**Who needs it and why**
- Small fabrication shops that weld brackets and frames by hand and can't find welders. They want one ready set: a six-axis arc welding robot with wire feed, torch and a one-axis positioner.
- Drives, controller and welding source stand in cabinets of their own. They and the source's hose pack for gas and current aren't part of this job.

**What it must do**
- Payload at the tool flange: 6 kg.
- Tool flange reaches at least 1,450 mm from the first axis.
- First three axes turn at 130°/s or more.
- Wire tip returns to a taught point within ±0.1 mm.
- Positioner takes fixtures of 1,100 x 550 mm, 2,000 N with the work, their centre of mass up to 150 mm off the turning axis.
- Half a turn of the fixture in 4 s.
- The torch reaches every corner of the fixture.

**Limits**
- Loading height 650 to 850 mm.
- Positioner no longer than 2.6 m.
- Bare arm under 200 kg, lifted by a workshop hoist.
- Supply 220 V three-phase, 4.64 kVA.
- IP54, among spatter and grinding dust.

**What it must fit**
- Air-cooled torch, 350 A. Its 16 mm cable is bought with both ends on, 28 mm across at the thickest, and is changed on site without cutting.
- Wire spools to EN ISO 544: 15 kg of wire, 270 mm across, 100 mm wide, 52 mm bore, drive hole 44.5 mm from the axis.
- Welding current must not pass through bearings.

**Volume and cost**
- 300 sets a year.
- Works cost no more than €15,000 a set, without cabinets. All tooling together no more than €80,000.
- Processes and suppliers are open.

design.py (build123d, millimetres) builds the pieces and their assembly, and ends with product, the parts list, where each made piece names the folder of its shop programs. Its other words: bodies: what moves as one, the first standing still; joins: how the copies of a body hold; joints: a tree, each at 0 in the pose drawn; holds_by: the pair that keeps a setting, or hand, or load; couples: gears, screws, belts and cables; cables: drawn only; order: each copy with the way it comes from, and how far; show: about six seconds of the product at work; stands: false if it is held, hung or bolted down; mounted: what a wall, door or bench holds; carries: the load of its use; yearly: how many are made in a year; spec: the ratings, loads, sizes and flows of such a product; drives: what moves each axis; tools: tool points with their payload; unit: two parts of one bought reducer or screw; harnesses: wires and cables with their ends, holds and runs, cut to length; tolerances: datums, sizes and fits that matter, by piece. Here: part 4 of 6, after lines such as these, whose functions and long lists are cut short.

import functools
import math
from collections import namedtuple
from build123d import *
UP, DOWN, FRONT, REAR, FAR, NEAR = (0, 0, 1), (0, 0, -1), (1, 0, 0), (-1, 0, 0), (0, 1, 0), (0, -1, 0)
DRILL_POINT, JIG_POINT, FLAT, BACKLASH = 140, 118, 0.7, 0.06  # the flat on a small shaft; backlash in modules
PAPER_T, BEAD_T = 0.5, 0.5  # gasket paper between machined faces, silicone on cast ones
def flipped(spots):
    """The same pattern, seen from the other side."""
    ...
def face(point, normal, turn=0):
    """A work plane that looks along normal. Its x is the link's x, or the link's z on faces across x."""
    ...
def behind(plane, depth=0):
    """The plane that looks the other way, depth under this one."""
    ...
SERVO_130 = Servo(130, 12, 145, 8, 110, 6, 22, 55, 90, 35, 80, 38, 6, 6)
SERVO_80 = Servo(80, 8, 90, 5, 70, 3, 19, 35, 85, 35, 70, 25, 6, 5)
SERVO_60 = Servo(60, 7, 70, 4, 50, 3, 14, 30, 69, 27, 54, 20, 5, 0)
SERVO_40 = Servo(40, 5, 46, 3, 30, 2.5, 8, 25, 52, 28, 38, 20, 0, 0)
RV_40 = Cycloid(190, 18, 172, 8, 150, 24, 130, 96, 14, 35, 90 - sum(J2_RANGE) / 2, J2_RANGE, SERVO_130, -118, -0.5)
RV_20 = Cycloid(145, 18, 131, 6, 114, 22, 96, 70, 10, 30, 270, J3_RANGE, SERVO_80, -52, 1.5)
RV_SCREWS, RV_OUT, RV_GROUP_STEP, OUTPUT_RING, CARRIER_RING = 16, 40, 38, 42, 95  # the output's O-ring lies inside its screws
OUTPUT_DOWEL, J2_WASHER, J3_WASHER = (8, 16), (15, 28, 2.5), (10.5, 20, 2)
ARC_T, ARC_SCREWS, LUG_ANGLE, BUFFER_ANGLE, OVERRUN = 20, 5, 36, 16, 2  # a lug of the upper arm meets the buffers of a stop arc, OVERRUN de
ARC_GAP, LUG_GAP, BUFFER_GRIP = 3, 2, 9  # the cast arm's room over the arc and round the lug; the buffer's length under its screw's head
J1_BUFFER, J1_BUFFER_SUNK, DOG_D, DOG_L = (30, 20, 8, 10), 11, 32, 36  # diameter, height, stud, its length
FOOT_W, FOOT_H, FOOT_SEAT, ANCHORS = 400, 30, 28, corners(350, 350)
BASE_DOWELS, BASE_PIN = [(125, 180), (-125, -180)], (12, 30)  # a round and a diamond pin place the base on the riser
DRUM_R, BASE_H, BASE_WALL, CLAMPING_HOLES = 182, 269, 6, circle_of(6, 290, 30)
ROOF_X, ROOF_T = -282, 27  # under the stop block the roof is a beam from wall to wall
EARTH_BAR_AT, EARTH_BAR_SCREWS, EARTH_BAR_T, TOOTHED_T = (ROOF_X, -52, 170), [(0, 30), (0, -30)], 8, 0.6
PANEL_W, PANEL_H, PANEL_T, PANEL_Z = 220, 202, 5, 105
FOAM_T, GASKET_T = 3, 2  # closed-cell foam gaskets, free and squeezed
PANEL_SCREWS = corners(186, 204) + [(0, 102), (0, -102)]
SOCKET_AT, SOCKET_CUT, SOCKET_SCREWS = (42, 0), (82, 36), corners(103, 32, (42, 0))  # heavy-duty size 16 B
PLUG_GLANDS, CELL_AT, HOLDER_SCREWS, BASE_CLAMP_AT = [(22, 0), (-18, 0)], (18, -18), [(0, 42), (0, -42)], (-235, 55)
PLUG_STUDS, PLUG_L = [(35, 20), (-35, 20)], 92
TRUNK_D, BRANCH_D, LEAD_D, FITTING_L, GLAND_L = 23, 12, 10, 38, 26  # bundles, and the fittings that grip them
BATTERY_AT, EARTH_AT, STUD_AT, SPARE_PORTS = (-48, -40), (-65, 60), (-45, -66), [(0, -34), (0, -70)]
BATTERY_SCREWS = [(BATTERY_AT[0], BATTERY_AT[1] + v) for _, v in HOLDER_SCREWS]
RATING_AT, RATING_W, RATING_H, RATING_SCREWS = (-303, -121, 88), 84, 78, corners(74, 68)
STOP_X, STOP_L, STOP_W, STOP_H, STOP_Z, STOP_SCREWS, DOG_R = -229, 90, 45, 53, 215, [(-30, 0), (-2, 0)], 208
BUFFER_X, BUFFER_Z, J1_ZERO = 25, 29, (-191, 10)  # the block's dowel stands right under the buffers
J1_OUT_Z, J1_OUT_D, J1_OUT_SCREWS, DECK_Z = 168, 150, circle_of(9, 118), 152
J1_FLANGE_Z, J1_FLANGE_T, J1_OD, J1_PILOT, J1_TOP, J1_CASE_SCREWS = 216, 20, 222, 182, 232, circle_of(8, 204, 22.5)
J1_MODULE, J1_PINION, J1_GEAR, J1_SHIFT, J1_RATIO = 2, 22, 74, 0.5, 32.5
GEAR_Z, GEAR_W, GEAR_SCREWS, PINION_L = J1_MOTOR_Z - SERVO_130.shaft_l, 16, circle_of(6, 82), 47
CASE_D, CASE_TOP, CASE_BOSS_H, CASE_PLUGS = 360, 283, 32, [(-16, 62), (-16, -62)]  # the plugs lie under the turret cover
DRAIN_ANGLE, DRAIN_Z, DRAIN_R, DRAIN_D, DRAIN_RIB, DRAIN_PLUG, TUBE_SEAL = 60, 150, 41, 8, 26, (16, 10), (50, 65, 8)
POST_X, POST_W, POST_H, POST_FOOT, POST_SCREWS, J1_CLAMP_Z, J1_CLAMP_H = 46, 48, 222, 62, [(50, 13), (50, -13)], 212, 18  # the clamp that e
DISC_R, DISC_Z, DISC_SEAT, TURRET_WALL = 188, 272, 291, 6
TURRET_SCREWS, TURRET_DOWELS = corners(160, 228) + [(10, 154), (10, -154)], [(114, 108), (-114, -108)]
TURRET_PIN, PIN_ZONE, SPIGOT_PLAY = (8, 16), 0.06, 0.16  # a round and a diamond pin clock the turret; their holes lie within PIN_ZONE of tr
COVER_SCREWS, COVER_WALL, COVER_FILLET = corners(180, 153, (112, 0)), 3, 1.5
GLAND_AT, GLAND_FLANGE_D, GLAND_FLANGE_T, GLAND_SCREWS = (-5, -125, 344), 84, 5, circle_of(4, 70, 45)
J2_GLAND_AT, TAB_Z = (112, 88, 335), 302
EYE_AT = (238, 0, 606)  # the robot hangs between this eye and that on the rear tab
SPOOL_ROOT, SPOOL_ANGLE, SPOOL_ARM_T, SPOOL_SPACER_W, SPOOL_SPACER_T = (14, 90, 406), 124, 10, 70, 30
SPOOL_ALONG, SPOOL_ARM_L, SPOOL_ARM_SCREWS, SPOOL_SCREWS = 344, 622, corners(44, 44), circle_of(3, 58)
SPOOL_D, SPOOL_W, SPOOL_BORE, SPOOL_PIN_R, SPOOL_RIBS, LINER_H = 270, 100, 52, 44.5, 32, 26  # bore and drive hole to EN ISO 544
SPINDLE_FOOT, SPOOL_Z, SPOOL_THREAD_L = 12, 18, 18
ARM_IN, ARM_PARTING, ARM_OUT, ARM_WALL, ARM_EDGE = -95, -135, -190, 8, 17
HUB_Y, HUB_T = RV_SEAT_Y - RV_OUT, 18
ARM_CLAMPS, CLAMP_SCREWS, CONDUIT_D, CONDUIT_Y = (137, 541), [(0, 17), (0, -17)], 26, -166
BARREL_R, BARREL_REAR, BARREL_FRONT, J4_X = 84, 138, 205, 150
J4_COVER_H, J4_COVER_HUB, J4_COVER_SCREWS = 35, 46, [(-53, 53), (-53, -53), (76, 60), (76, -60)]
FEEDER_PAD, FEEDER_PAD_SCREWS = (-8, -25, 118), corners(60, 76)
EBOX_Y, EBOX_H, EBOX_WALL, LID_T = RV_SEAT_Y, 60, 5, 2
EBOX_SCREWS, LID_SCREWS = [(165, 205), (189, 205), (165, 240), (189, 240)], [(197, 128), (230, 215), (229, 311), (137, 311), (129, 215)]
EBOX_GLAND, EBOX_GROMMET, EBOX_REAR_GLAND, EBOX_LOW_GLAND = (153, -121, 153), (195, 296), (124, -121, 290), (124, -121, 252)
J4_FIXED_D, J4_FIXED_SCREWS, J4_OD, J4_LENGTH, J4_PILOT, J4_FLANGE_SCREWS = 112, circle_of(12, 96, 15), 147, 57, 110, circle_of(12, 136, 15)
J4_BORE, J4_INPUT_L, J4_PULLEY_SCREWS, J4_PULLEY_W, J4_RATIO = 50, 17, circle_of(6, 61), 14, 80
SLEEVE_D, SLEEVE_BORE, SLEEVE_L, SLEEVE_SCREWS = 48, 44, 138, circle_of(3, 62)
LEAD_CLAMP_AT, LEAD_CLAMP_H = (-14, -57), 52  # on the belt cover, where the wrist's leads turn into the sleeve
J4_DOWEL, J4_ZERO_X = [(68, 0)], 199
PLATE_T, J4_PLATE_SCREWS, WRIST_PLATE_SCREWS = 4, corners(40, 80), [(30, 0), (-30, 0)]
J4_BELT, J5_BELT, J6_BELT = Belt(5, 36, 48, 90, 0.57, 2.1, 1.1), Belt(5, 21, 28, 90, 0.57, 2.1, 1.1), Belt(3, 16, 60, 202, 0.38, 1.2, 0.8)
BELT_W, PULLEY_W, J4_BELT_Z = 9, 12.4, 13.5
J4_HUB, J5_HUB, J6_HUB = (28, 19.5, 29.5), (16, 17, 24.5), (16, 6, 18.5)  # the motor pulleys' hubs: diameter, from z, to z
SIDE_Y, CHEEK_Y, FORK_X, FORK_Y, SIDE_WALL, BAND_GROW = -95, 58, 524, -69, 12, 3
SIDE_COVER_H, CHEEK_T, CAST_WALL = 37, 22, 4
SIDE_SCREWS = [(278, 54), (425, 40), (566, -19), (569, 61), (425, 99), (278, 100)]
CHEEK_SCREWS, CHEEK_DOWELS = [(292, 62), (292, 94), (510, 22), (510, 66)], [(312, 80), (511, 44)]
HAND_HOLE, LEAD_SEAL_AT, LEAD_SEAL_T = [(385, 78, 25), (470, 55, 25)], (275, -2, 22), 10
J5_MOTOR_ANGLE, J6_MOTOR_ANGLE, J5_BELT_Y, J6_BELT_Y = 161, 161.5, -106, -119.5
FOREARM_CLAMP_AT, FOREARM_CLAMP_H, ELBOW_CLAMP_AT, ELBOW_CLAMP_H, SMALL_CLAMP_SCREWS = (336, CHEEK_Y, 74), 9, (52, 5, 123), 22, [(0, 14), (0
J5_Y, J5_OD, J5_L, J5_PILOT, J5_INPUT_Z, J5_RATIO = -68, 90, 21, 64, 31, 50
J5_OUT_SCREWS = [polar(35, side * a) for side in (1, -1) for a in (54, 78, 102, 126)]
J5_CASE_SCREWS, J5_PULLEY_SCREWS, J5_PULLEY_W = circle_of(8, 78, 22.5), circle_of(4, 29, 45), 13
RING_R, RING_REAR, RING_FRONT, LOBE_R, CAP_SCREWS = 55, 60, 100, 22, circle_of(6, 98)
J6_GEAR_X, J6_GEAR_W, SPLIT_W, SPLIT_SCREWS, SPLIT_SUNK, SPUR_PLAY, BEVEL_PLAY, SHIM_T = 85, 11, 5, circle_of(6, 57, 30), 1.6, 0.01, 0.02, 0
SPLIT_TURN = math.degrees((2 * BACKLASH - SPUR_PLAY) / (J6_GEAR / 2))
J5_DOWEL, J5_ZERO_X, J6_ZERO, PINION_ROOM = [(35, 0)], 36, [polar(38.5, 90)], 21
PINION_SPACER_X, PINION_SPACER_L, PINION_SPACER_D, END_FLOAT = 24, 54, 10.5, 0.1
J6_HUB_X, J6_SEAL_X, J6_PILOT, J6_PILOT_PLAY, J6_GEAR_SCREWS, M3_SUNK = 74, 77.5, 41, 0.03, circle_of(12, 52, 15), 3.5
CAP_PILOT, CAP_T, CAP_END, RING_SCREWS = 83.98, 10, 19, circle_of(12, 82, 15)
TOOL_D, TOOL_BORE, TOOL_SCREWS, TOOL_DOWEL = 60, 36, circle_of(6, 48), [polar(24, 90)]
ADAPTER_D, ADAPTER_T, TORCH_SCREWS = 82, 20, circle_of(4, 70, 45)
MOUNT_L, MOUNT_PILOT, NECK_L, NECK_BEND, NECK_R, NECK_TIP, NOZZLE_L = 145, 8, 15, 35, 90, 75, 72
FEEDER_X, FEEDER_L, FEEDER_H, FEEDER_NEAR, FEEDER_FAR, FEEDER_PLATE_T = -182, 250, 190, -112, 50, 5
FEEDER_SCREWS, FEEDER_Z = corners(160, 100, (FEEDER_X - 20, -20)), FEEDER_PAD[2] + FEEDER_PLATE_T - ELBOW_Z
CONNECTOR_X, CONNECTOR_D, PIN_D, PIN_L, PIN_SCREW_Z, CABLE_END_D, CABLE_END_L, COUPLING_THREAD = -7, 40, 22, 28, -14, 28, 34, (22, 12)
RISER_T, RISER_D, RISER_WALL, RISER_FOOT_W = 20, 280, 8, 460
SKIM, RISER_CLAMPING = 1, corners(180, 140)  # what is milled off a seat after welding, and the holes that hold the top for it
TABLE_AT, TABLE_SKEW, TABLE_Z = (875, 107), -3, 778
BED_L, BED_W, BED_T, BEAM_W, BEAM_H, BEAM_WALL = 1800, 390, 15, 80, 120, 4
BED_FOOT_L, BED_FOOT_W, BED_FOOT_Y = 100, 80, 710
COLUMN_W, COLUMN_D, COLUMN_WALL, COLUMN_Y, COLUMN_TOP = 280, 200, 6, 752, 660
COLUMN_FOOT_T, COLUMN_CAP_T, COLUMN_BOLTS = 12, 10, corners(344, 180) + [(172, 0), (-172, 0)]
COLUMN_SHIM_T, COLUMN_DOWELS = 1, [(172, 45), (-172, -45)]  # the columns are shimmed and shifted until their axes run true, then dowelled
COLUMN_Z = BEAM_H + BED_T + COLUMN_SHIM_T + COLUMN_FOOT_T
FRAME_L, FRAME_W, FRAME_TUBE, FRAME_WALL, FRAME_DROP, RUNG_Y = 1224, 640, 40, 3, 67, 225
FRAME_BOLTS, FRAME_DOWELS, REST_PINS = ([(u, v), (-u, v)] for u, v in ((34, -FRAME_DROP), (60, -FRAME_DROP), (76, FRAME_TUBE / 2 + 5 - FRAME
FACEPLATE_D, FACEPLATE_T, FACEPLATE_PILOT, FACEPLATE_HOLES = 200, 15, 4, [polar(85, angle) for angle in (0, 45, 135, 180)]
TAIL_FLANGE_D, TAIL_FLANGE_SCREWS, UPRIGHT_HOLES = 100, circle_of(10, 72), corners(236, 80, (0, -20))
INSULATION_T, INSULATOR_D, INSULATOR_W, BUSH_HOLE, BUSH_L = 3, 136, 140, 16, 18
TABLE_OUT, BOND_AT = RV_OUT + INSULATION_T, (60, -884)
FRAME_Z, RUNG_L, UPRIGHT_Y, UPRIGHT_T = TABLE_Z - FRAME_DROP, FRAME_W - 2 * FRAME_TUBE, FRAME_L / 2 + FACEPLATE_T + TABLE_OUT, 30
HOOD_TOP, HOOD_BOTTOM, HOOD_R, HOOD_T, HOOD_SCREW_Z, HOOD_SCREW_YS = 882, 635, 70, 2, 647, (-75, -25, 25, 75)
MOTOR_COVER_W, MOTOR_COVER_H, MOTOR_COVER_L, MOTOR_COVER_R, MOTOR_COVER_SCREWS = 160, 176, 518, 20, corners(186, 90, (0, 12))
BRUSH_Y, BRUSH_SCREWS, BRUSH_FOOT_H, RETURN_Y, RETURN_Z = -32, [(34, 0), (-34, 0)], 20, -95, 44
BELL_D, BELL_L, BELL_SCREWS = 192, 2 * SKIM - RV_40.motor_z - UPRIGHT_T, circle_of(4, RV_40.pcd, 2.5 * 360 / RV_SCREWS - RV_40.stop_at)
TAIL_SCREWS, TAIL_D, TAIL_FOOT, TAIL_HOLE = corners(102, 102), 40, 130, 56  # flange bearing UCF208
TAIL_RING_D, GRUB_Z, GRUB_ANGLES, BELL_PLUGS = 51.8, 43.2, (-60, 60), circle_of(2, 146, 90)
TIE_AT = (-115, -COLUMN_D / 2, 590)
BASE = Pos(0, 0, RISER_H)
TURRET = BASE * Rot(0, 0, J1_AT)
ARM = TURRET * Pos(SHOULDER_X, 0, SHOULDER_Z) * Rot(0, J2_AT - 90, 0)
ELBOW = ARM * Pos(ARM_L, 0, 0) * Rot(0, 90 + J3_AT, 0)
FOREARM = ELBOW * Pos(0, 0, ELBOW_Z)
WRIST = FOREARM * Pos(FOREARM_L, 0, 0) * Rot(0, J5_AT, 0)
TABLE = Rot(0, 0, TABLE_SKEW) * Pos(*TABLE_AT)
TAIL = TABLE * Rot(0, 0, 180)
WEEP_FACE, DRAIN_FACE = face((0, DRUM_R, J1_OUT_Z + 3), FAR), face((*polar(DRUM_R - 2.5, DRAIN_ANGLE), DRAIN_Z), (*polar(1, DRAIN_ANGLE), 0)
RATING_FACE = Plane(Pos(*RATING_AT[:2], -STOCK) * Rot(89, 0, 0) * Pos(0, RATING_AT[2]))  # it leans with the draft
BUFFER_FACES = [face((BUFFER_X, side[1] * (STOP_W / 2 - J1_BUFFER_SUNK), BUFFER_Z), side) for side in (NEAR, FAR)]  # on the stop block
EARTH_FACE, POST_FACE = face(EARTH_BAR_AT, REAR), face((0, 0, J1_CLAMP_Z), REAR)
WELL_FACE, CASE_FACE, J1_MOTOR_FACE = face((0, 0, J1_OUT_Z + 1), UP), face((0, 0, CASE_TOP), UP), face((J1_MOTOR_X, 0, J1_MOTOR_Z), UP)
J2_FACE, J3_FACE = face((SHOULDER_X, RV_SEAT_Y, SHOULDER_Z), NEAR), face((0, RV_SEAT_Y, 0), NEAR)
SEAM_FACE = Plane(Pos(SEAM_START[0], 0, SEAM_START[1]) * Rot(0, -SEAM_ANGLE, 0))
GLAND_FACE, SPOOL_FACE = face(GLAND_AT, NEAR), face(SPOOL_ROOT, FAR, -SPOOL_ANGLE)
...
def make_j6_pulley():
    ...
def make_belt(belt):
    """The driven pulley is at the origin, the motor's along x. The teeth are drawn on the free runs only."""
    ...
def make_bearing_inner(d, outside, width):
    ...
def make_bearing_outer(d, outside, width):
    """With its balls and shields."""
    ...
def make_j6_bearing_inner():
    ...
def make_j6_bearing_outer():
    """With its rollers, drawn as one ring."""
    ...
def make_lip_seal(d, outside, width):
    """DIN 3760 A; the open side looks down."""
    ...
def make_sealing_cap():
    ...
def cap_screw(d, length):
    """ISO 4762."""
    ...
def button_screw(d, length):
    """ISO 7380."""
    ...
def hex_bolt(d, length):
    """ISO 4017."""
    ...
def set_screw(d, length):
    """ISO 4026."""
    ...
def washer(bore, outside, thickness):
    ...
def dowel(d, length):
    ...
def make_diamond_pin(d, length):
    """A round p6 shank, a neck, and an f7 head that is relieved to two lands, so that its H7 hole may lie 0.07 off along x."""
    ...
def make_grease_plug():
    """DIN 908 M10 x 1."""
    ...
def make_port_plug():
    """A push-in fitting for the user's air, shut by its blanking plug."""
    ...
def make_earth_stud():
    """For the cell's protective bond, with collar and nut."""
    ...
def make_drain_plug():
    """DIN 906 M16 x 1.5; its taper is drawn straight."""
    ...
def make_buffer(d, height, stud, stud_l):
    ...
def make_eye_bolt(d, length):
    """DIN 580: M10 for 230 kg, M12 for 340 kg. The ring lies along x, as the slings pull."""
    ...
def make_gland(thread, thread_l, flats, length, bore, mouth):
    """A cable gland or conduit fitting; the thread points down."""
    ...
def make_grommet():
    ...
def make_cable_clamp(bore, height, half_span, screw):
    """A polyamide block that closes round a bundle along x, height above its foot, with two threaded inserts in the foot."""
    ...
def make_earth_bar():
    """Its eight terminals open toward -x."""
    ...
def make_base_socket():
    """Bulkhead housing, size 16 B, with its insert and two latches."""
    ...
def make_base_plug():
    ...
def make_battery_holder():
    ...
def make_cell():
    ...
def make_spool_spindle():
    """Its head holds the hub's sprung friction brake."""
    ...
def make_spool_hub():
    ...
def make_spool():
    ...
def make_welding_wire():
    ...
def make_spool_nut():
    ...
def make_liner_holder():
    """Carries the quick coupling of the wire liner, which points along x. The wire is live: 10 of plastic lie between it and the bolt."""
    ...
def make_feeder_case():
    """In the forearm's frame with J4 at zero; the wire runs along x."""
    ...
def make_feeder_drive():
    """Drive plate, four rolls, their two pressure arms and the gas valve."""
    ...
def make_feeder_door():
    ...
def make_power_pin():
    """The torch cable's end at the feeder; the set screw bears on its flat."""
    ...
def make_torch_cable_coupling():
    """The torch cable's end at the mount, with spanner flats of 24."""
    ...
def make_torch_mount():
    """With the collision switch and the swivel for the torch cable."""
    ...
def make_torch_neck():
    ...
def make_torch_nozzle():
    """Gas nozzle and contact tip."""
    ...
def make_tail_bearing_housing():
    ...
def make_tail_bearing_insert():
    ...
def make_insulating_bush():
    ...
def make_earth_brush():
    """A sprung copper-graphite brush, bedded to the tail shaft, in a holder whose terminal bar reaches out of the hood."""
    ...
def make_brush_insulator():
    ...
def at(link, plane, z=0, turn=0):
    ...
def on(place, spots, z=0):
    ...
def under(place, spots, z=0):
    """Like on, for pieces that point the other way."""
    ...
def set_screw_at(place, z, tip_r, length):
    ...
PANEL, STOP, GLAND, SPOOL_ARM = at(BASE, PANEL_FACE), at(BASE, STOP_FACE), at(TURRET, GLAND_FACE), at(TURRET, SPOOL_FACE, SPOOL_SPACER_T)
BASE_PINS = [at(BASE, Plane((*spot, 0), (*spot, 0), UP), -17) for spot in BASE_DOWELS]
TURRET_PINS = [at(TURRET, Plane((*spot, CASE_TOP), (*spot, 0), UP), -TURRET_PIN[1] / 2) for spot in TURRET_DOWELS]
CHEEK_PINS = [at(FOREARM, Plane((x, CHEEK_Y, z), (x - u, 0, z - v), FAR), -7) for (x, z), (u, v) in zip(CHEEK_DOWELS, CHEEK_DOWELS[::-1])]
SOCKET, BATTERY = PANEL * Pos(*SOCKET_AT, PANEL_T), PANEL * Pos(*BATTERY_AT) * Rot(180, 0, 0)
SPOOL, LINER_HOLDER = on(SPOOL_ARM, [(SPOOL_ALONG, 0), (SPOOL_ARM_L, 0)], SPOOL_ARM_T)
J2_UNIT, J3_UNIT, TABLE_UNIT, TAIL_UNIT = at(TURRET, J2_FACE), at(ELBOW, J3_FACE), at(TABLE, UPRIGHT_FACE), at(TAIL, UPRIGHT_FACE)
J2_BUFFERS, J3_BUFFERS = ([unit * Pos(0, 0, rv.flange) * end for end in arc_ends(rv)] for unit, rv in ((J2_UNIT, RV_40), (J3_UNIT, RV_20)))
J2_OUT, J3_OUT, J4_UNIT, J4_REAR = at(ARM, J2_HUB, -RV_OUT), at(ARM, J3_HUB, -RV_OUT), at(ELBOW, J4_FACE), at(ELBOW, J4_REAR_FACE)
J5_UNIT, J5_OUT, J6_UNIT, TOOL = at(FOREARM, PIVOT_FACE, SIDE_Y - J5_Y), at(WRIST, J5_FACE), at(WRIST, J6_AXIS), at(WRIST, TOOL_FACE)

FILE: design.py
LAY, CROSS, J6_CAP, NECK = at(WRIST, LAY_AXIS), at(WRIST, CROSS_AXIS), at(WRIST, J6_AXIS, RING_FRONT), TOOL * Pos(0, 0, ADAPTER_T + MOUNT_L)
J1_MOTOR, J1_ROTOR = at(TURRET, behind(J1_MOTOR_FACE)), at(TURRET, behind(J1_MOTOR_FACE), turn=180 / J1_PINION)
J2_MOTOR, J3_MOTOR, TABLE_MOTOR = at(TURRET, J2_FACE, RV_40.motor_z, -90), at(ELBOW, J3_FACE, RV_20.motor_z), at(TABLE, UPRIGHT_FACE, RV_40.motor_z, -90)
J4_MOTOR, J5_MOTOR, J6_MOTOR = at(ELBOW, J4_MOTOR_FACE, turn=-90), at(FOREARM, J5_MOTOR_FACE), at(FOREARM, J6_MOTOR_FACE)
BELL, TAIL_BEARING = at(TABLE, behind(UPRIGHT_FACE, UPRIGHT_T - 2 * SKIM)), at(TAIL, behind(UPRIGHT_FACE, UPRIGHT_T + INSULATION_T), turn=-90)
COLUMNS, HOOD_END_Z = [end * Pos(0, -COLUMN_Y) for end in (TABLE, TAIL)], UPRIGHT_Y - COLUMN_Y - COLUMN_D / 2 - HOOD_T
GRUBS = [set_screw_at(TAIL_BEARING * Rot(0, 0, angle), GRUB_Z, TAIL_D / 2, 8) for angle in GRUB_ANGLES]
MOTOR_COVER = COLUMNS[0] * Pos(0, -COLUMN_D / 2 - 2 * HOOD_T - MOTOR_COVER_L, TABLE_Z + MOTOR_COVER_H / 2)
MOUTH_CLAMP, BOND = at(MOTOR_COVER, behind(MOUTH_FACE, HOOD_T)), TABLE * Pos(*BOND_AT, BEAM_H + BED_T)
CONDUIT_GLANDS = [GLAND * Pos(0, 0, GLAND_FLANGE_T), at(ELBOW, EBOX_GLAND_FACE)]
CABLE_GLANDS = [at(TURRET, face(J2_GLAND_AT, FAR)), at(ELBOW, face(EBOX_REAR_GLAND, REAR)), at(ELBOW, face(EBOX_LOW_GLAND, REAR))]
BASE_CLAMP, BASE_CLAMP_H, EARTH_BAR = at(BASE, behind(BASE_CLAMP_FACE, ROOF_T)), 42, at(BASE, EARTH_FACE, TOOTHED_T)
POST, BRUSH, TIE_MOUNT = TURRET * Pos(POST_X, 0, CASE_TOP), COLUMNS[1] * Pos(0, BRUSH_Y, COLUMN_TOP + COLUMN_CAP_T), at(COLUMNS[0], face(TIE_AT, NEAR))
J1_CLAMP, FRAME_SEATS = at(POST, POST_FACE), [unit * Pos(0, 0, TABLE_OUT + FACEPLATE_T) for unit in (TABLE_UNIT, TAIL_UNIT)]
FOREARM_CLAMP, ELBOW_CLAMP = at(FOREARM, behind(FOREARM_CLAMP_FACE, SIDE_WALL)), at(ELBOW, ELBOW_CLAMP_FACE)
CONDUIT_CLAMPS, CONDUIT_CLAMP_H = [at(ARM, behind(side, ARM_WALL)) for side in ARM_CLAMP_FACES], CONDUIT_Y - ARM_OUT - ARM_WALL
GROMMET, J4_COVER = at(ELBOW, EBOX_FACE) * Pos(*EBOX_GROMMET), at(ELBOW, J4_COVER_FACE, BEAD_T)
LEAD_CLAMP, POWER_PIN, TORCH_COUPLING = at(J4_COVER, LEAD_CLAMP_FACE), at(FOREARM, CONNECTOR_FACE), TOOL * Pos(0, 0, ADAPTER_T - MOUNT_PILOT)

if __name__ == "__main__":
    assembly = Compound(children=[
        # Riser and base
        Pos(0, 0, 0) * make_riser_foot(),  # Riser foot-1
        Pos(0, 0, RISER_T) * make_riser_tube(),  # Riser tube-1
        BASE * Pos(0, 0, SKIM - RISER_T) * make_riser_top(),  # Riser top-1
        BASE_PINS[0] * dowel(*BASE_PIN),  # Base dowel-1
        BASE_PINS[1] * make_diamond_pin(*BASE_PIN),  # Base diamond pin-1
        BASE * make_base(),  # Base-1
        BASE * Pos(0, 0, DECK_Z + TUBE_SEAL[2] + 1) * Rot(180, 0, 0) * make_lip_seal(*TUBE_SEAL),  # J1 tube seal-1
        BASE * Pos(0, 0, J1_OUT_Z + 0.6) * make_face_ring(CARRIER_RING),  # Carrier O-ring-1
        *[place * set_screw(8, 10) for place in on(BASE, CLAMPING_HOLES, J1_OUT_Z)],  # Deck plug
        at(BASE, DRAIN_FACE, -0.5) * make_drain_plug(),  # J1 drain plug-1
        # J1
        TURRET * make_j1_reducer_case(),  # J1 reducer case-1
        BASE * make_j1_reducer_carrier(),  # J1 reducer carrier-1
        TURRET * make_j1_reducer_input(),  # J1 reducer input-1
        TURRET * Pos(0, 0, J1_FLANGE_Z + 6) * make_o_ring(J1_PILOT),  # J1 O-ring-1
        TURRET * Pos(0, 0, GEAR_Z) * make_j1_centre_gear(),  # J1 centre gear-1
        *[place * cap_screw(6, 20) for place in on(TURRET, GEAR_SCREWS, GEAR_Z + GEAR_W - 6.5)],  # Centre gear screw
        TURRET * Pos(0, 0, GEAR_Z + 18) * make_bearing_inner(60, 78, 10),  # Centre gear bearing inner ring-1
        TURRET * Pos(0, 0, GEAR_Z + 18) * make_bearing_outer(60, 78, 10),  # Centre gear bearing outer ring-1
        TURRET * make_j1_gear_case(),  # J1 gear case-1
        *[place * cap_screw(10, 40) for place in under(TURRET, J1_CASE_SCREWS, J1_FLANGE_Z - J1_FLANGE_T)],  # J1 flange screw
        TURRET * Pos(0, 0, CASE_TOP) * make_cable_tube(),  # Cable tube-1
        *[place * make_grease_plug() for place in on(TURRET, CASE_PLUGS, CASE_TOP)],  # J1 grease plug
        *[place * cap_screw(10, 35) for place in under(BASE, J1_OUT_SCREWS, DECK_Z)],  # J1 carrier screw
        BASE_CLAMP * make_cable_clamp(TRUNK_D, BASE_CLAMP_H, CLAMP_SCREWS[0][1], 5),  # Base cable clamp-1
        *[place * cap_screw(5, 35) for place in under(BASE_CLAMP, CLAMP_SCREWS, -ROOF_T)],  # Base clamp screw
        *[place * washer(5.3, 10, TOOTHED_T) for place in on(EARTH_BAR, EARTH_BAR_SCREWS, -TOOTHED_T)],  # Toothed washer
        EARTH_BAR * make_earth_bar(),  # Earth bar-1
        *[place * cap_screw(5, 16) for place in on(EARTH_BAR, EARTH_BAR_SCREWS, EARTH_BAR_T)],  # Earth bar screw
        *[place * washer(17, 30, 3) for place in on(BASE, ANCHORS, FOOT_SEAT)],  # Anchor washer
        *[place * hex_bolt(16, 50) for place in on(BASE, ANCHORS, FOOT_SEAT + 3)],  # Anchor bolt
        STOP * Pos(BUFFER_X, 0, -17.5) * dowel(16, 32),  # Stop block dowel-1
        STOP * make_stop_block(),  # Stop block-1
        *[place * cap_screw(12, 60) for place in on(STOP, STOP_SCREWS, STOP_H - 13)],  # Stop block screw
        at(STOP, BUFFER_FACES[0]) * make_buffer(*J1_BUFFER),  # J1 buffer-1
        at(STOP, BUFFER_FACES[1]) * make_buffer(*J1_BUFFER),  # J1 buffer-2
        POST * make_harness_post(),  # Harness post-1
        *[place * cap_screw(6, 16) for place in on(POST, POST_SCREWS, PLATE_T)],  # Harness post screw
        J1_CLAMP * make_cable_clamp(TRUNK_D, J1_CLAMP_H, CLAMP_SCREWS[0][1], 5),  # J1 cable clamp-1
        *[place * cap_screw(5, 12) for place in under(J1_CLAMP, CLAMP_SCREWS, -PLATE_T)],  # J1 clamp screw
        TURRET_PINS[0] * dowel(*TURRET_PIN),  # Turret dowel-1
        TURRET_PINS[1] * make_diamond_pin(*TURRET_PIN),  # Turret diamond pin-1
        TURRET * make_turret(),  # Turret-1
        GLAND * make_gland_flange(),  # Gland flange-1
        *[place * button_screw(4, 12) for place in on(GLAND, GLAND_SCREWS, GLAND_FLANGE_T)],  # Gland flange screw
        *[place * cap_screw(12, 25) for place in on(TURRET, TURRET_SCREWS, DISC_SEAT)],  # Turret screw
        TURRET * Pos(DOG_R, 0, DISC_Z - DOG_L) * make_dog_sleeve(),  # Dog sleeve-1
        TURRET * Pos(DOG_R, 0, DISC_Z - DOG_L) * Rot(180, 0, 0) * cap_screw(16, 55),  # J1 stop dog-1
        TURRET * Pos(-DOG_R, 0, TAB_Z) * make_eye_bolt(10, 17),  # Lifting eye-1
        TURRET * Pos(*EYE_AT) * make_eye_bolt(12, 20.5),  # Shoulder eye-1
        J1_MOTOR * make_servo_stator(SERVO_130),  # J1 motor-1
        J1_ROTOR * make_servo_rotor(SERVO_130),  # J1 rotor-1
        J1_MOTOR * make_servo_brake(SERVO_130),  # J1 brake-1
        J1_MOTOR * make_servo_encoder(SERVO_130),  # J1 encoder-1
        J1_ROTOR * Pos(0, 0, SERVO_130.shaft_l) * Rot(180, 0, 0) * make_j1_pinion(),  # J1 pinion-1
        J1_ROTOR * Pos(0, 0, SERVO_130.shaft_l) * washer(6.4, 30, 1.5),  # J1 pinion washer-1
        J1_ROTOR * Pos(0, 0, SERVO_130.shaft_l + 1.5) * button_screw(6, 16),  # J1 pinion screw-1
        *[place * cap_screw(8, 25) for place in under(J1_MOTOR, servo_screws(SERVO_130), -SERVO_130.flange)],  # J1 motor screw
        # J2 and upper arm
        J2_UNIT * make_cycloid_case(RV_40),  # J2 reducer case-1
        J2_OUT * make_cycloid_output(RV_40),  # J2 reducer output-1
        J2_UNIT * Pos(0, 0, -6) * make_o_ring(RV_40.body),  # J2 O-ring-1
        *[place * cap_screw(8, 25) for place in on(J2_UNIT, flange_screws(RV_40)[ARC_SCREWS:], RV_40.flange - RV_40.screw)],  # J2 flange screw
        J2_UNIT * Pos(0, 0, RV_40.flange) * make_j2_stop_arc(),  # J2 stop arc-1
        J2_BUFFERS[0] * make_j2_buffer(),  # J2 buffer-1
        J2_BUFFERS[1] * make_j2_buffer(),  # J2 buffer-2

        *[at(place, buffer_screw(RV_40), BUFFER_GRIP) * cap_screw(3, 16) for place in J2_BUFFERS],  # J2 buffer screw
        *[place * cap_screw(8, 45) for place in on(J2_UNIT, flange_screws(RV_40)[:ARC_SCREWS], RV_40.flange + ARC_T - RV_40.screw)],  # J2 stop screw
        J2_OUT * Pos(0, 0, RV_OUT - 0.6) * make_face_ring(OUTPUT_RING),  # Output O-ring-1
        under(J2_OUT, output_dowel(RV_40), RV_OUT + OUTPUT_DOWEL[1] / 2)[0] * Rot(0, 0, 90) * make_diamond_pin(*OUTPUT_DOWEL),  # Output diamond pin-1
        *[place * make_grease_plug() for place in under(J2_UNIT, flipped(vent_spot(RV_40)), RV_40.motor_z)],  # J2 vent plug
        J2_MOTOR * Pos(0, 0, SERVO_130.pilot_h + 11) * Rot(180, 0, 0) * make_lip_seal(35, 52, 7),  # J2 input seal-1
        J2_MOTOR * make_servo_stator(SERVO_130),  # J2 motor-1
        J2_MOTOR * make_servo_rotor(SERVO_130),  # J2 rotor-1
        J2_MOTOR * make_servo_brake(SERVO_130),  # J2 brake-1
        J2_MOTOR * make_servo_encoder(SERVO_130),  # J2 encoder-1
        J2_MOTOR * make_cycloid_input(RV_40),  # J2 input pinion-1
        J2_MOTOR * Pos(0, 0, input_top(RV_40)) * cap_screw(6, 100),  # J2 pinion screw-1
        *[place * cap_screw(8, 25) for place in under(J2_MOTOR, servo_screws(SERVO_130), -SERVO_130.flange)],  # J2 motor screw
        CONDUIT_GLANDS[0] * make_gland(32, 8, 44, FITTING_L, CONDUIT_D, CONDUIT_D),  # Conduit fitting-1
        CABLE_GLANDS[0] * make_gland(20, 8, 24, GLAND_L, 14, LEAD_D + 0.5),  # Cable gland-1
        ARM * make_upper_arm(),  # Upper arm-1
        CONDUIT_CLAMPS[0] * make_cable_clamp(CONDUIT_D, CONDUIT_CLAMP_H, CLAMP_SCREWS[0][1], 5),  # Conduit clamp-1
        CONDUIT_CLAMPS[1] * make_cable_clamp(CONDUIT_D, CONDUIT_CLAMP_H, CLAMP_SCREWS[0][1], 5),  # Conduit clamp-2
        *[place * button_screw(5, 16) for clamp in CONDUIT_CLAMPS for place in under(clamp, CLAMP_SCREWS, -ARM_WALL)],  # Conduit clamp screw
        *[place * washer(*J2_WASHER) for place in on(J2_OUT, output_screws(RV_40), RV_OUT + HUB_T)],  # J2 output washer
        *[place * cap_screw(14, 40) for place in on(J2_OUT, output_screws(RV_40), RV_OUT + HUB_T + J2_WASHER[2])],  # J2 output screw
        J2_OUT * Pos(0, 0, RV_OUT + HUB_T) * make_grease_plug(),  # J2 grease plug-1
        # J3 and elbow
        ELBOW * make_elbow_housing(),  # Elbow housing-1
        J3_UNIT * make_cycloid_case(RV_20),  # J3 reducer case-1
        J3_OUT * make_cycloid_output(RV_20),  # J3 reducer output-1
        J3_UNIT * Pos(0, 0, -6) * make_o_ring(RV_20.body),  # J3 O-ring-1
        *[place * cap_screw(6, 25) for place in on(J3_UNIT, flange_screws(RV_20)[ARC_SCREWS:], RV_20.flange - RV_20.screw)],  # J3 flange screw
        J3_UNIT * Pos(0, 0, RV_20.flange) * make_j3_stop_arc(),  # J3 stop arc-1
        J3_BUFFERS[0] * make_j3_buffer(),  # J3 buffer-1
        J3_BUFFERS[1] * make_j3_buffer(),  # J3 buffer-2
        *[at(place, buffer_screw(RV_20), BUFFER_GRIP) * cap_screw(3, 16) for place in J3_BUFFERS],  # J3 buffer screw
        *[place * cap_screw(6, 45) for place in on(J3_UNIT, flange_screws(RV_20)[:ARC_SCREWS], RV_20.flange + ARC_T - RV_20.screw)],  # J3 stop screw
        J3_OUT * Pos(0, 0, RV_OUT - 0.6) * make_face_ring(OUTPUT_RING),  # Output O-ring-2
        under(J3_OUT, output_dowel(RV_20), RV_OUT + OUTPUT_DOWEL[1] / 2)[0] * Rot(0, 0, 90) * make_diamond_pin(*OUTPUT_DOWEL),  # Output diamond pin-2
        *[place * make_grease_plug() for place in under(J3_UNIT, flipped(vent_spot(RV_20)), RV_20.motor_z)],  # J3 vent plug
        J3_MOTOR * Pos(0, 0, SERVO_80.pilot_h + 11) * Rot(180, 0, 0) * make_lip_seal(30, 47, 7),  # J3 input seal-1
        J3_MOTOR * make_servo_stator(SERVO_80),  # J3 motor-1
        J3_MOTOR * make_servo_rotor(SERVO_80),  # J3 rotor-1
        J3_MOTOR * make_servo_brake(SERVO_80),  # J3 brake-1
        J3_MOTOR * make_servo_encoder(SERVO_80),  # J3 encoder-1
        J3_MOTOR * make_cycloid_input(RV_20),  # J3 input pinion-1
        J3_MOTOR * Pos(0, 0, input_top(RV_20)) * cap_screw(5, 55),  # J3 pinion screw-1
        *[place * cap_screw(5, 16) for place in under(J3_MOTOR, servo_screws(SERVO_80), -SERVO_80.flange)],  # J3 motor screw
        *[place * washer(*J3_WASHER) for place in on(J3_OUT, output_screws(RV_20), RV_OUT + HUB_T)],  # J3 output washer
        *[place * cap_screw(10, 40) for place in on(J3_OUT, output_screws(RV_20), RV_OUT + HUB_T + J3_WASHER[2])],  # J3 output screw
        J3_OUT * Pos(0, 0, RV_OUT + HUB_T) * make_grease_plug(),  # J3 grease plug-1
        at(ELBOW, J4_MOTOR_FACE) * make_j4_motor_gasket(),  # J4 motor gasket-1
        at(ELBOW, J4_MOTOR_FACE, PAPER_T) * make_j4_motor_plate(),  # J4 motor plate-1
        *[place * cap_screw(5, 12) for place in on(at(ELBOW, J4_MOTOR_FACE), J4_PLATE_SCREWS, PAPER_T + PLATE_T)],  # J4 motor plate screw
        J4_MOTOR * make_servo_stator(SERVO_60),  # J4 motor-1
        J4_MOTOR * make_servo_rotor(SERVO_60),  # J4 rotor-1
        J4_MOTOR * make_servo_brake(SERVO_60),  # J4 brake-1
        J4_MOTOR * make_servo_encoder(SERVO_60),  # J4 encoder-1
        *[place * cap_screw(4, 12) for place in under(J4_MOTOR, servo_screws(SERVO_60), -SERVO_60.flange)],  # J4 motor screw
        # Forearm and wrist
        FOREARM * make_forearm(),  # Forearm-1
        FOREARM * Pos(*LEAD_SEAL_AT) * make_lead_seal(),  # Lead seal-1
        WRIST * make_wrist_housing(),  # Wrist housing-1
        J6_UNIT * Pos(0, 0, J6_SEAL_X + 5) * Rot(180, 0, 0) * make_lip_seal(45, 55, 5),  # J6 rear seal-1
        LAY * Pos(0, 0, PINION_SPACER_X + PINION_SPACER_L) * make_bearing_inner(8, 19, 6),  # Pinion front bearing inner ring-1
        LAY * Pos(0, 0, PINION_SPACER_X + PINION_SPACER_L) * make_bearing_outer(8, 19, 6),  # Pinion front bearing outer ring-1
        LAY * Pos(0, 0, 19) * make_bearing_inner(8, 16, 5),  # Pinion shaft bearing inner ring-1
        LAY * Pos(0, 0, 19) * make_bearing_outer(8, 16, 5),  # Pinion shaft bearing outer ring-1
        LAY * make_j6_pinion_shaft(),  # J6 pinion shaft-1
        LAY * Pos(0, 0, PINION_SPACER_X) * make_pinion_spacer(),  # Pinion spacer-1
        LAY * Pos(0, 0, 19 - SHIM_T) * washer(8.1, 10.5, SHIM_T),  # Bevel wheel shim-1
        LAY * make_bevel_wheel(),  # Bevel wheel-1
        LAY * Pos(0, 0, 8) * washer(4.3, 12, 1),  # Bevel wheel washer-1
        LAY * Pos(0, 0, 8) * Rot(180, 0, 0) * button_screw(4, 8),  # Bevel wheel screw-1
        J6_UNIT * make_tool_flange(),  # Tool flange-1
        J6_UNIT * make_j6_hollow_gear(),  # J6 hollow gear-1
        *[place * cap_screw(3, 20) for place in under(J6_UNIT, J6_GEAR_SCREWS, J6_GEAR_X + SPLIT_W + M3_SUNK)],  # Hollow gear screw
        J6_UNIT * Pos(0, 0, J6_GEAR_X) * Rot(0, 0, SPLIT_TURN) * make_j6_split_gear(),  # J6 split gear-1
        *[place * button_screw(3, 8) for place in under(J6_UNIT, SPLIT_SCREWS, J6_GEAR_X + SPLIT_SUNK)],  # Split gear screw
        J6_CAP * make_j6_bearing_inner(),  # J6 front bearing inner ring-1
        J6_CAP * make_j6_bearing_outer(),  # J6 front bearing outer ring-1
        J6_CAP * make_wrist_cap(),  # Wrist cap-1
        J6_CAP * make_j6_clamp_ring(),  # J6 clamp ring-1
        *[place * cap_screw(3, 12) for place in on(J6_CAP, RING_SCREWS, CAP_END - M3_SUNK)],  # Clamp ring screw
        J6_CAP * Pos(0, 0, CAP_END - 7) * make_lip_seal(60, 72, 7),  # J6 front seal-1
        *[place * cap_screw(4, 12) for place in on(J6_CAP, CAP_SCREWS, CAP_T - 5)],  # Wrist cap screw
        CROSS * make_j6_cross_shaft(),  # J6 cross shaft-1
        CROSS * Pos(0, 0, 22) * make_bearing_inner(8, 19, 6),  # Cross shaft bearing inner ring-1
        CROSS * Pos(0, 0, 22) * make_bearing_outer(8, 19, 6),  # Cross shaft bearing outer ring-1
        CROSS * Pos(0, 0, 22 - SHIM_T) * washer(6.1, 11, SHIM_T),  # Bevel pinion shim-1
        CROSS * make_bevel_pinion(),  # Bevel pinion-1
        set_screw_at(CROSS, 18.8, 3 - FLAT, 4) * set_screw(3, 4),  # Bevel pinion set screw-1
        LAY * Pos(0, 0, -LOBE_R) * Rot(180, 0, 0) * make_sealing_cap(),  # Sealing cap-1
        J5_OUT * make_j5_reducer_output(),  # J5 reducer output-1
        J5_OUT * Pos(*J5_DOWEL[0], -5) * make_diamond_pin(4, 10),  # J5 diamond pin-1
        J5_OUT * Pos(0, 0, 4) * make_lip_seal(10, 17, 5),  # Cross shaft seal-1
        J5_UNIT * make_j5_reducer_case(),  # J5 reducer case-1
        J5_UNIT * make_j5_reducer_input(),  # J5 wave generator-1
        *[place * cap_screw(4, 16) for place in under(J5_OUT, J5_OUT_SCREWS, -8)],  # J5 output screw
        *[place * cap_screw(4, 12) for place in on(J5_UNIT, J5_CASE_SCREWS, J5_Y - SIDE_Y)],  # J5 case screw
        J5_UNIT * Pos(0, 0, J5_INPUT_Z) * make_j5_pulley(),  # J5 pulley-1
        *[place * cap_screw(3, 16) for place in on(J5_UNIT, J5_PULLEY_SCREWS, J5_INPUT_Z + J5_PULLEY_W - 3.5)],  # J5 pulley screw
        CROSS * Pos(0, 0, 64) * make_bearing_inner(8, 19, 6),  # Cross shaft bearing inner ring-2
        CROSS * Pos(0, 0, 64) * make_bearing_outer(8, 19, 6),  # Cross shaft bearing outer ring-2
        J5_MOTOR * make_servo_stator(SERVO_40),  # J5 motor-1
        J5_MOTOR * make_servo_rotor(SERVO_40),  # J5 rotor-1
        J5_MOTOR * make_servo_brake(SERVO_40),  # J5 brake-1
        J5_MOTOR * make_servo_encoder(SERVO_40),  # J5 encoder-1
        J5_MOTOR * make_wrist_motor_plate(),  # Wrist motor plate-1
        *[place * cap_screw(3, 8) for place in under(J5_MOTOR, servo_screws(SERVO_40), -SERVO_40.flange)],  # Wrist motor screw
        J5_MOTOR * make_motor_pulley(J5_BELT, SERVO_40, SIDE_Y - J5_BELT_Y, J5_HUB),  # J5 motor pulley-1
        set_screw_at(J5_MOTOR, hub_middle(J5_HUB), SERVO_40.shaft / 2 - FLAT, 4) * set_screw(4, 4),  # Pulley set screw-1
        *[place * cap_screw(4, 10) for place in on(J5_MOTOR, WRIST_PLATE_SCREWS, PLATE_T)],  # Wrist motor plate screw
        at(FOREARM, PIVOT_FACE, SIDE_Y - J5_BELT_Y, J5_MOTOR_ANGLE) * make_belt(J5_BELT),  # J5 belt-1
        J6_MOTOR * make_servo_stator(SERVO_40),  # J6 motor-1
        J6_MOTOR * make_servo_rotor(SERVO_40),  # J6 rotor-1
        J6_MOTOR * make_servo_brake(SERVO_40),  # J6 brake-1
        J6_MOTOR * make_servo_encoder(SERVO_40),  # J6 encoder-1
        J6_MOTOR * make_wrist_motor_plate(),  # Wrist motor plate-2
        *[place * cap_screw(3, 8) for place in under(J6_MOTOR, servo_screws(SERVO_40), -SERVO_40.flange)],  # Wrist motor screw
        J6_MOTOR * make_motor_pulley(J6_BELT, SERVO_40, SIDE_Y - J6_BELT_Y, J6_HUB),  # J6 motor pulley-1
        set_screw_at(J6_MOTOR, hub_middle(J6_HUB), SERVO_40.shaft / 2 - FLAT, 4) * set_screw(4, 4),  # Pulley set screw-2
        *[place * cap_screw(4, 10) for place in on(J6_MOTOR, WRIST_PLATE_SCREWS, PLATE_T)],  # Wrist motor plate screw
        CROSS * make_j6_pulley(),  # J6 pulley-1
        CROSS * Pos(0, 0, 78) * washer(4.3, 12, 1),  # J6 pulley washer-1
        CROSS * Pos(0, 0, 79) * button_screw(4, 8),  # J6 pulley screw-1
        at(FOREARM, PIVOT_FACE, SIDE_Y - J6_BELT_Y, J6_MOTOR_ANGLE) * make_belt(J6_BELT),  # J6 belt-1
        FOREARM_CLAMP * make_cable_clamp(BRANCH_D, FOREARM_CLAMP_H, SMALL_CLAMP_SCREWS[0][1], 4),  # Forearm cable clamp-1
        *[place * cap_screw(4, 16) for place in under(FOREARM_CLAMP, SMALL_CLAMP_SCREWS, 5 - SIDE_WALL)],  # Forearm clamp screw
        CHEEK_PINS[1] * dowel(6, 14),  # Cheek dowel-1
        CHEEK_PINS[0] * make_diamond_pin(6, 14),  # Cheek diamond pin-1
        # J4
        J4_UNIT * make_j4_reducer_ring(),  # J4 reducer ring-1
        J4_UNIT * make_j4_reducer_output(),  # J4 reducer output-1
        under(J4_UNIT, J4_DOWEL, J4_LENGTH + 6)[0] * make_diamond_pin(5, 12),  # J4 diamond pin-1
        J4_UNIT * make_j4_reducer_input(),  # J4 wave generator-1
        *[place * cap_screw(5, 20) for place in under(J4_UNIT, J4_FLANGE_SCREWS, J4_LENGTH - 12)],  # J4 flange screw
        *[place * cap_screw(5, 20) for place in under(J4_UNIT, J4_FIXED_SCREWS, BARREL_REAR - J4_X)],  # J4 ring screw
        J4_UNIT * Pos(0, 0, -J4_INPUT_L) * Rot(180, 0, 0) * make_j4_pulley(),  # J4 pulley-1
        *[place * cap_screw(4, 20) for place in under(J4_UNIT, J4_PULLEY_SCREWS, -J4_INPUT_L - J4_PULLEY_W)],  # J4 pulley screw
        J4_MOTOR * make_motor_pulley(J4_BELT, SERVO_60, J4_BELT_Z, J4_HUB),  # J4 motor pulley-1
        set_screw_at(J4_MOTOR, hub_middle(J4_HUB), (SERVO_60.shaft + SERVO_60.key - 1) / 2, 4) * set_screw(4, 4),  # Pulley set screw-3
        J4_REAR * Pos(0, 0, J4_BELT_Z) * make_belt(J4_BELT),  # J4 belt-1
        at(ELBOW, J4_COVER_FACE) * make_j4_cover_seal(),  # J4 cover seal-1
        J4_COVER * make_j4_belt_cover(),  # J4 belt cover-1
        LEAD_CLAMP * make_cable_clamp(BRANCH_D + 1, LEAD_CLAMP_H, SMALL_CLAMP_SCREWS[0][1], 4),  # Lead clamp-1
        *[place * button_screw(4, 12) for place in under(LEAD_CLAMP, SMALL_CLAMP_SCREWS, -CAST_WALL)],  # Lead clamp screw
        *[place * cap_screw(4, 30) for place in on(J4_COVER, J4_COVER_SCREWS, 22)],  # J4 cover screw
        J4_COVER * Pos(0, 0, J4_COVER_HUB) * make_guide_sleeve(),  # Guide sleeve-1
        *[place * button_screw(4, 12) for place in on(J4_COVER, SLEEVE_SCREWS, J4_COVER_HUB + 6)],  # Guide sleeve screw
        # Boxes, covers and what holds the harness
        ELBOW * make_elbow_box(),  # Elbow box-1
        *[place * button_screw(5, 12) for place in on(at(ELBOW, EBOX_FACE), EBOX_SCREWS, EBOX_WALL)],  # Elbow box screw
        CONDUIT_GLANDS[1] * make_gland(32, 8, 44, FITTING_L, CONDUIT_D, CONDUIT_D),  # Conduit fitting-2
        CABLE_GLANDS[1] * make_gland(25, 8, 30, GLAND_L, 18, BRANCH_D + 0.5),  # Box gland-1
        CABLE_GLANDS[2] * make_gland(20, 8, 24, GLAND_L, 14, LEAD_D + 0.5),  # Cable gland-2
        GROMMET * make_grommet(),  # Grommet-1
        ELBOW * Pos(0, 0, FEEDER_PAD[2]) * make_feeder_plate(),  # Feeder plate-1
        ELBOW_CLAMP * make_cable_clamp(LEAD_D, ELBOW_CLAMP_H, SMALL_CLAMP_SCREWS[0][1], 4),  # Elbow cable clamp-1
        *[place * button_screw(4, 12) for place in under(ELBOW_CLAMP, SMALL_CLAMP_SCREWS, -FEEDER_PLATE_T)],  # Elbow clamp screw
        *[place * cap_screw(8, 20) for place in on(at(ELBOW, FEEDER_FACE), FEEDER_PAD_SCREWS, FEEDER_PLATE_T)],  # Feeder plate screw
        PANEL * Pos(0, 0, -GASKET_T) * make_connector_gasket(),  # Connector gasket-1
        PANEL * make_connector_plate(),  # Connector plate-1
        SOCKET * make_base_socket(),  # Base socket-1
        *[place * cap_screw(4, 10) for place in on(PANEL, SOCKET_SCREWS, PANEL_T + 5)],  # Socket screw
        BATTERY * make_battery_holder(),  # Battery holder-1
        *[place * cap_screw(4, 12) for place in on(PANEL, BATTERY_SCREWS, PANEL_T)],  # Battery holder screw
        *[BATTERY * Pos(0, v, 20) * Rot(0, 90, 0) * make_cell() for v in CELL_AT],  # Encoder cell
        *[place * cap_screw(5, 6) for place in under(PANEL, [EARTH_AT])],  # Earth screw
        *[place * make_port_plug() for place in on(PANEL, SPARE_PORTS, PANEL_T)],  # Port plug
        PANEL * Pos(*STUD_AT, PANEL_T) * make_earth_stud(),  # Earth stud-1
        *[place * cap_screw(5, 14) for place in on(PANEL, PANEL_SCREWS, PANEL_T)],  # Connector plate screw
        SOCKET * Pos(0, 0, 28) * make_base_plug(),  # Base plug-1
        *[place * make_gland(25, 7, 30, GLAND_L, 1, 2) for place in on(SOCKET, PLUG_GLANDS, 28 + PLUG_L - GLAND_L)],  # Plug gland
        at(BASE, RATING_FACE) * make_rating_plate(),  # Rating plate-1
        *[place * button_screw(3, 6) for place in on(at(BASE, RATING_FACE), RATING_SCREWS, 1)],  # Rating plate screw
        TURRET * make_turret_cover_seal(),  # Turret cover seal-1
        at(TURRET, SEAM_FACE, BEAD_T) * make_turret_cover(),  # Turret cover-1
        *[place * cap_screw(5, 12) for place in on(at(TURRET, SEAM_FACE), COVER_SCREWS, BEAD_T + COVER_WALL)],  # Turret cover screw
        at(ELBOW, EBOX_FACE, EBOX_H) * make_lid_gasket(),  # Lid gasket-1
        at(ELBOW, EBOX_FACE, EBOX_H + GASKET_T) * make_elbow_box_lid(),  # Elbow box lid-1
        *[place * button_screw(4, 10) for place in on(at(ELBOW, EBOX_FACE), LID_SCREWS, EBOX_H + GASKET_T + LID_T)],  # Elbow box lid screw
        at(WRIST, CHEEK_FACE, 1) * make_bearing_inner(20, 32, 7),  # Cheek bearing inner ring-1
        at(WRIST, CHEEK_FACE, 1) * make_bearing_outer(20, 32, 7),  # Cheek bearing outer ring-1
        at(FOREARM, behind(CHEEK_FACE, -PAPER_T)) * make_cheek_gasket(),  # Cheek gasket-1
        FOREARM * Pos(0, PAPER_T, 0) * make_forearm_cheek(),  # Forearm cheek-1
        *[place * cap_screw(6, 25) for place in on(at(FOREARM, CHEEK_FACE), flipped(CHEEK_SCREWS), PAPER_T + CHEEK_T - 8)],  # Cheek screw
        at(FOREARM, SIDE_FACE) * make_forearm_gasket(),  # Forearm gasket-1
        at(FOREARM, SIDE_FACE, PAPER_T) * make_forearm_cover(),  # Forearm cover-1
        *[place * cap_screw(4, 16) for place in on(at(FOREARM, SIDE_FACE), SIDE_SCREWS, PAPER_T + 9)],  # Forearm cover screw
        # Wire feed and torch
        FOREARM * make_feeder_case(),  # Wire feeder-1
        FOREARM * make_feeder_drive(),  # Feeder drive-1
        at(FOREARM, face((FEEDER_X, FEEDER_NEAR, FEEDER_Z + FEEDER_H / 2), NEAR)) * make_feeder_door(),  # Feeder door-1
        *[place * cap_screw(8, 16) for place in under(FOREARM, FEEDER_SCREWS, FEEDER_Z - FEEDER_PLATE_T)],  # Feeder screw
        at(TURRET, SPOOL_FACE) * make_spool_spacer(),  # Spool spacer-1
        SPOOL_ARM * make_spool_arm(),  # Spool arm-1
        *[place * cap_screw(8, 50) for place in on(SPOOL_ARM, SPOOL_ARM_SCREWS, SPOOL_ARM_T)],  # Spool arm screw
        SPOOL * make_spool_spindle(),  # Spool spindle-1
        SPOOL * make_spool_hub(),  # Spool hub-1
        *[place * hex_bolt(8, 20) for place in under(SPOOL, SPOOL_SCREWS, -SPOOL_ARM_T)],  # Spool hub bolt
        SPOOL * Pos(0, 0, SPOOL_Z) * make_spool(),  # Wire spool-1
        SPOOL * Pos(0, 0, SPOOL_Z + 8) * make_welding_wire(),  # Welding wire-1
        SPOOL * Pos(0, 0, SPOOL_Z + SPOOL_W) * make_spool_nut(),  # Spool nut-1
        LINER_HOLDER * make_liner_holder(),  # Liner holder-1
        *[place * hex_bolt(8, 20) for place in under(LINER_HOLDER, [(0, 0)], -SPOOL_ARM_T)],  # Liner holder bolt
        *[place * dowel(4, 10) for place in on(TOOL, TOOL_DOWEL, -5.5)],  # Tool dowel
        TOOL * make_torch_adapter(),  # Torch adapter-1
        *[place * cap_screw(4, 20) for place in on(TOOL, TOOL_SCREWS, ADAPTER_T - 7)],  # Torch adapter screw
        TOOL * Pos(0, 0, ADAPTER_T) * make_torch_mount(),  # Torch mount-1
        NECK * make_torch_neck(),  # Torch neck-1
        NECK * NECK_END * make_torch_nozzle(),  # Torch nozzle-1
        *[place * cap_screw(5, 16) for place in on(TOOL, TORCH_SCREWS, ADAPTER_T + 7)],  # Torch screw
        TORCH_COUPLING * make_torch_cable_coupling(),  # Torch cable coupling-1

        POWER_PIN * make_power_pin(),  # Power pin-1
        set_screw_at(POWER_PIN, PIN_SCREW_Z, PIN_D / 2 - 1, 8) * set_screw(8, 8),  # Power pin screw-1
        # Positioner
        *[TABLE * Pos(side * (BED_W - BEAM_W - 10) / 2, BED_L / 2, BEAM_H / 2) * Rot(90, 0, 0) * make_bed_beam() for side in (1, -1)],  # Bed beam
        TABLE * Pos(0, 0, BEAM_H) * make_bed_deck(),  # Bed deck-1
        *[end * Pos(BED_W / 2 - 5, side * BED_FOOT_Y) * make_bed_foot() for end in (TABLE, TAIL) for side in (1, -1)],  # Bed foot
        *[column * Pos(0, 0, BEAM_H + BED_T) * Rot(0, 0, turn) * make_column_shim() for column in COLUMNS for turn in (0, 180)],  # Column shim
        COLUMNS[0] * Pos(0, 0, COLUMN_Z - COLUMN_FOOT_T) * make_column_foot(),  # Column foot-1
        COLUMNS[0] * Pos(0, 0, COLUMN_Z) * make_column(),  # Column-1
        COLUMNS[0] * Pos(0, 0, COLUMN_TOP) * make_column_cap(),  # Column cap-1
        TABLE_UNIT * Pos(0, 0, SKIM - UPRIGHT_T) * make_head_upright(),  # Head upright-1
        COLUMNS[1] * Pos(0, 0, COLUMN_Z - COLUMN_FOOT_T) * make_column_foot(),  # Column foot-2
        COLUMNS[1] * Pos(0, 0, COLUMN_Z) * make_column(),  # Column-2
        COLUMNS[1] * Pos(0, 0, COLUMN_TOP) * make_column_cap(),  # Column cap-2
        TAIL_UNIT * Pos(0, 0, -UPRIGHT_T) * make_tail_upright(),  # Tail upright-1
        *[place * cap_screw(12, 25) for column in COLUMNS for place in on(column, COLUMN_BOLTS, COLUMN_Z)],  # Column bolt
        *[place * dowel(10, 28) for column in COLUMNS for place in on(column, COLUMN_DOWELS, BEAM_H)],  # Column dowel
        BOND * washer(8.4, 16, 1.6),  # Bond washer-1
        BOND * Pos(0, 0, 1.6) * hex_bolt(8, 16),  # Bond bolt-1
        TABLE_UNIT * make_cycloid_case(RV_40),  # Table reducer case-1
        TABLE_UNIT * make_cycloid_output(RV_40),  # Table reducer output-1
        TABLE_UNIT * Pos(0, 0, -6) * make_o_ring(RV_40.body),  # Table O-ring-1
        *[place * cap_screw(8, 25) for place in on(TABLE_UNIT, flange_screws(RV_40), RV_40.flange - RV_40.screw)],  # Table flange screw
        TABLE_UNIT * Pos(0, 0, RV_OUT - 0.6) * make_face_ring(OUTPUT_RING),  # Output O-ring-3
        TABLE_UNIT * Pos(*output_dowel(RV_40)[0], RV_OUT - OUTPUT_DOWEL[1] / 2) * dowel(OUTPUT_DOWEL[0], 18),  # Insulating dowel-1
        TABLE_UNIT * Pos(0, 0, RV_OUT - FACEPLATE_PILOT) * make_faceplate_insulator(),  # Faceplate insulator-1
        BELL * Pos(0, 0, -0.6) * make_face_ring(RV_40.body),  # Bell O-ring-1
        BELL * make_motor_bell(),  # Motor bell-1
        *[place * cap_screw(8, 100) for place in on(BELL, BELL_SCREWS, BELL_L - 9)],  # Motor bell screw
        *[place * make_grease_plug() for place in on(BELL, BELL_PLUGS, BELL_L)],  # Table grease plug
        TABLE_MOTOR * Pos(0, 0, SERVO_130.pilot_h + 11) * Rot(180, 0, 0) * make_lip_seal(35, 52, 7),  # Table input seal-1
        TABLE_MOTOR * make_servo_stator(SERVO_130),  # Table motor-1
        TABLE_MOTOR * make_servo_rotor(SERVO_130),  # Table rotor-1
        TABLE_MOTOR * make_servo_brake(SERVO_130),  # Table brake-1
        TABLE_MOTOR * make_servo_encoder(SERVO_130),  # Table encoder-1
        TABLE_MOTOR * make_cycloid_input(RV_40),  # Table input pinion-1
        TABLE_MOTOR * Pos(0, 0, input_top(RV_40)) * cap_screw(6, 100),  # Table pinion screw-1
        *[place * cap_screw(8, 25) for place in under(TABLE_MOTOR, servo_screws(SERVO_130), -SERVO_130.flange)],  # Table motor screw
        TAIL_BEARING * Pos(0, 0, -INSULATION_T) * make_tail_insulator(),  # Tail insulator-1
        TAIL_BEARING * make_tail_bearing_housing(),  # Tail bearing housing-1
        TAIL_BEARING * make_tail_bearing_insert(),  # Tail bearing insert-1
        *[place * make_insulating_bush() for place in on(TAIL_BEARING, TAIL_SCREWS, 16)],  # Insulating bush
        *[place * washer(*J2_WASHER) for place in on(TAIL_BEARING, TAIL_SCREWS, 16 + INSULATION_T)],  # Bush washer
        *[place * cap_screw(14, 45) for place in on(TAIL_BEARING, TAIL_SCREWS, 16 + INSULATION_T + J2_WASHER[2])],  # Tail bearing bolt
        TAIL_UNIT * make_tail_shaft(),  # Tail shaft-1
        GRUBS[0] * set_screw(8, 8),  # Tail set screw-1
        GRUBS[1] * set_screw(8, 8),  # Tail set screw-2
        BRUSH * make_brush_insulator(),  # Brush insulator-1
        BRUSH * make_earth_brush(),  # Earth brush-1
        *[place * cap_screw(6, 16) for place in on(BRUSH, BRUSH_SCREWS, 8)],  # Earth brush screw
        BRUSH * Pos(0, RETURN_Y, RETURN_Z) * washer(13, 24, 2.5),  # Return washer-1
        BRUSH * Pos(0, RETURN_Y, RETURN_Z + 2.5) * hex_bolt(12, 16),  # Welding return bolt-1
        TABLE_UNIT * Pos(0, 0, TABLE_OUT - FACEPLATE_PILOT) * make_faceplate(),  # Faceplate-1
        *[place * make_insulating_bush() for place in on(FRAME_SEATS[0], output_screws(RV_40), SKIM)],  # Insulating bush
        *[place * washer(*J2_WASHER) for place in on(FRAME_SEATS[0], output_screws(RV_40), SKIM + INSULATION_T)],  # Bush washer
        *[place * cap_screw(14, 45) for place in on(FRAME_SEATS[0], output_screws(RV_40), SKIM + INSULATION_T + J2_WASHER[2])],  # Faceplate screw
        TAIL_UNIT * Pos(0, 0, TABLE_OUT - FACEPLATE_PILOT) * make_tail_faceplate(),  # Tail faceplate-1
        *[place * cap_screw(8, 30) for place in on(FRAME_SEATS[1], TAIL_FLANGE_SCREWS, SKIM)],  # Tail faceplate screw
        *[place * dowel(10, 30) for end in FRAME_SEATS for place in on(end, REST_PINS, -12.5)],  # Rest pin
        TABLE * Pos((RUNG_L + FRAME_TUBE) / 2, FRAME_L / 2, FRAME_Z) * Rot(90, 0, 0) * make_frame_rail(),  # Frame rail-1
        *[end * Pos(-RUNG_L / 2, (FRAME_TUBE - FRAME_L) / 2, FRAME_Z) * Rot(0, 90, 0) * make_frame_end() for end in (TABLE, TAIL)],  # Frame end
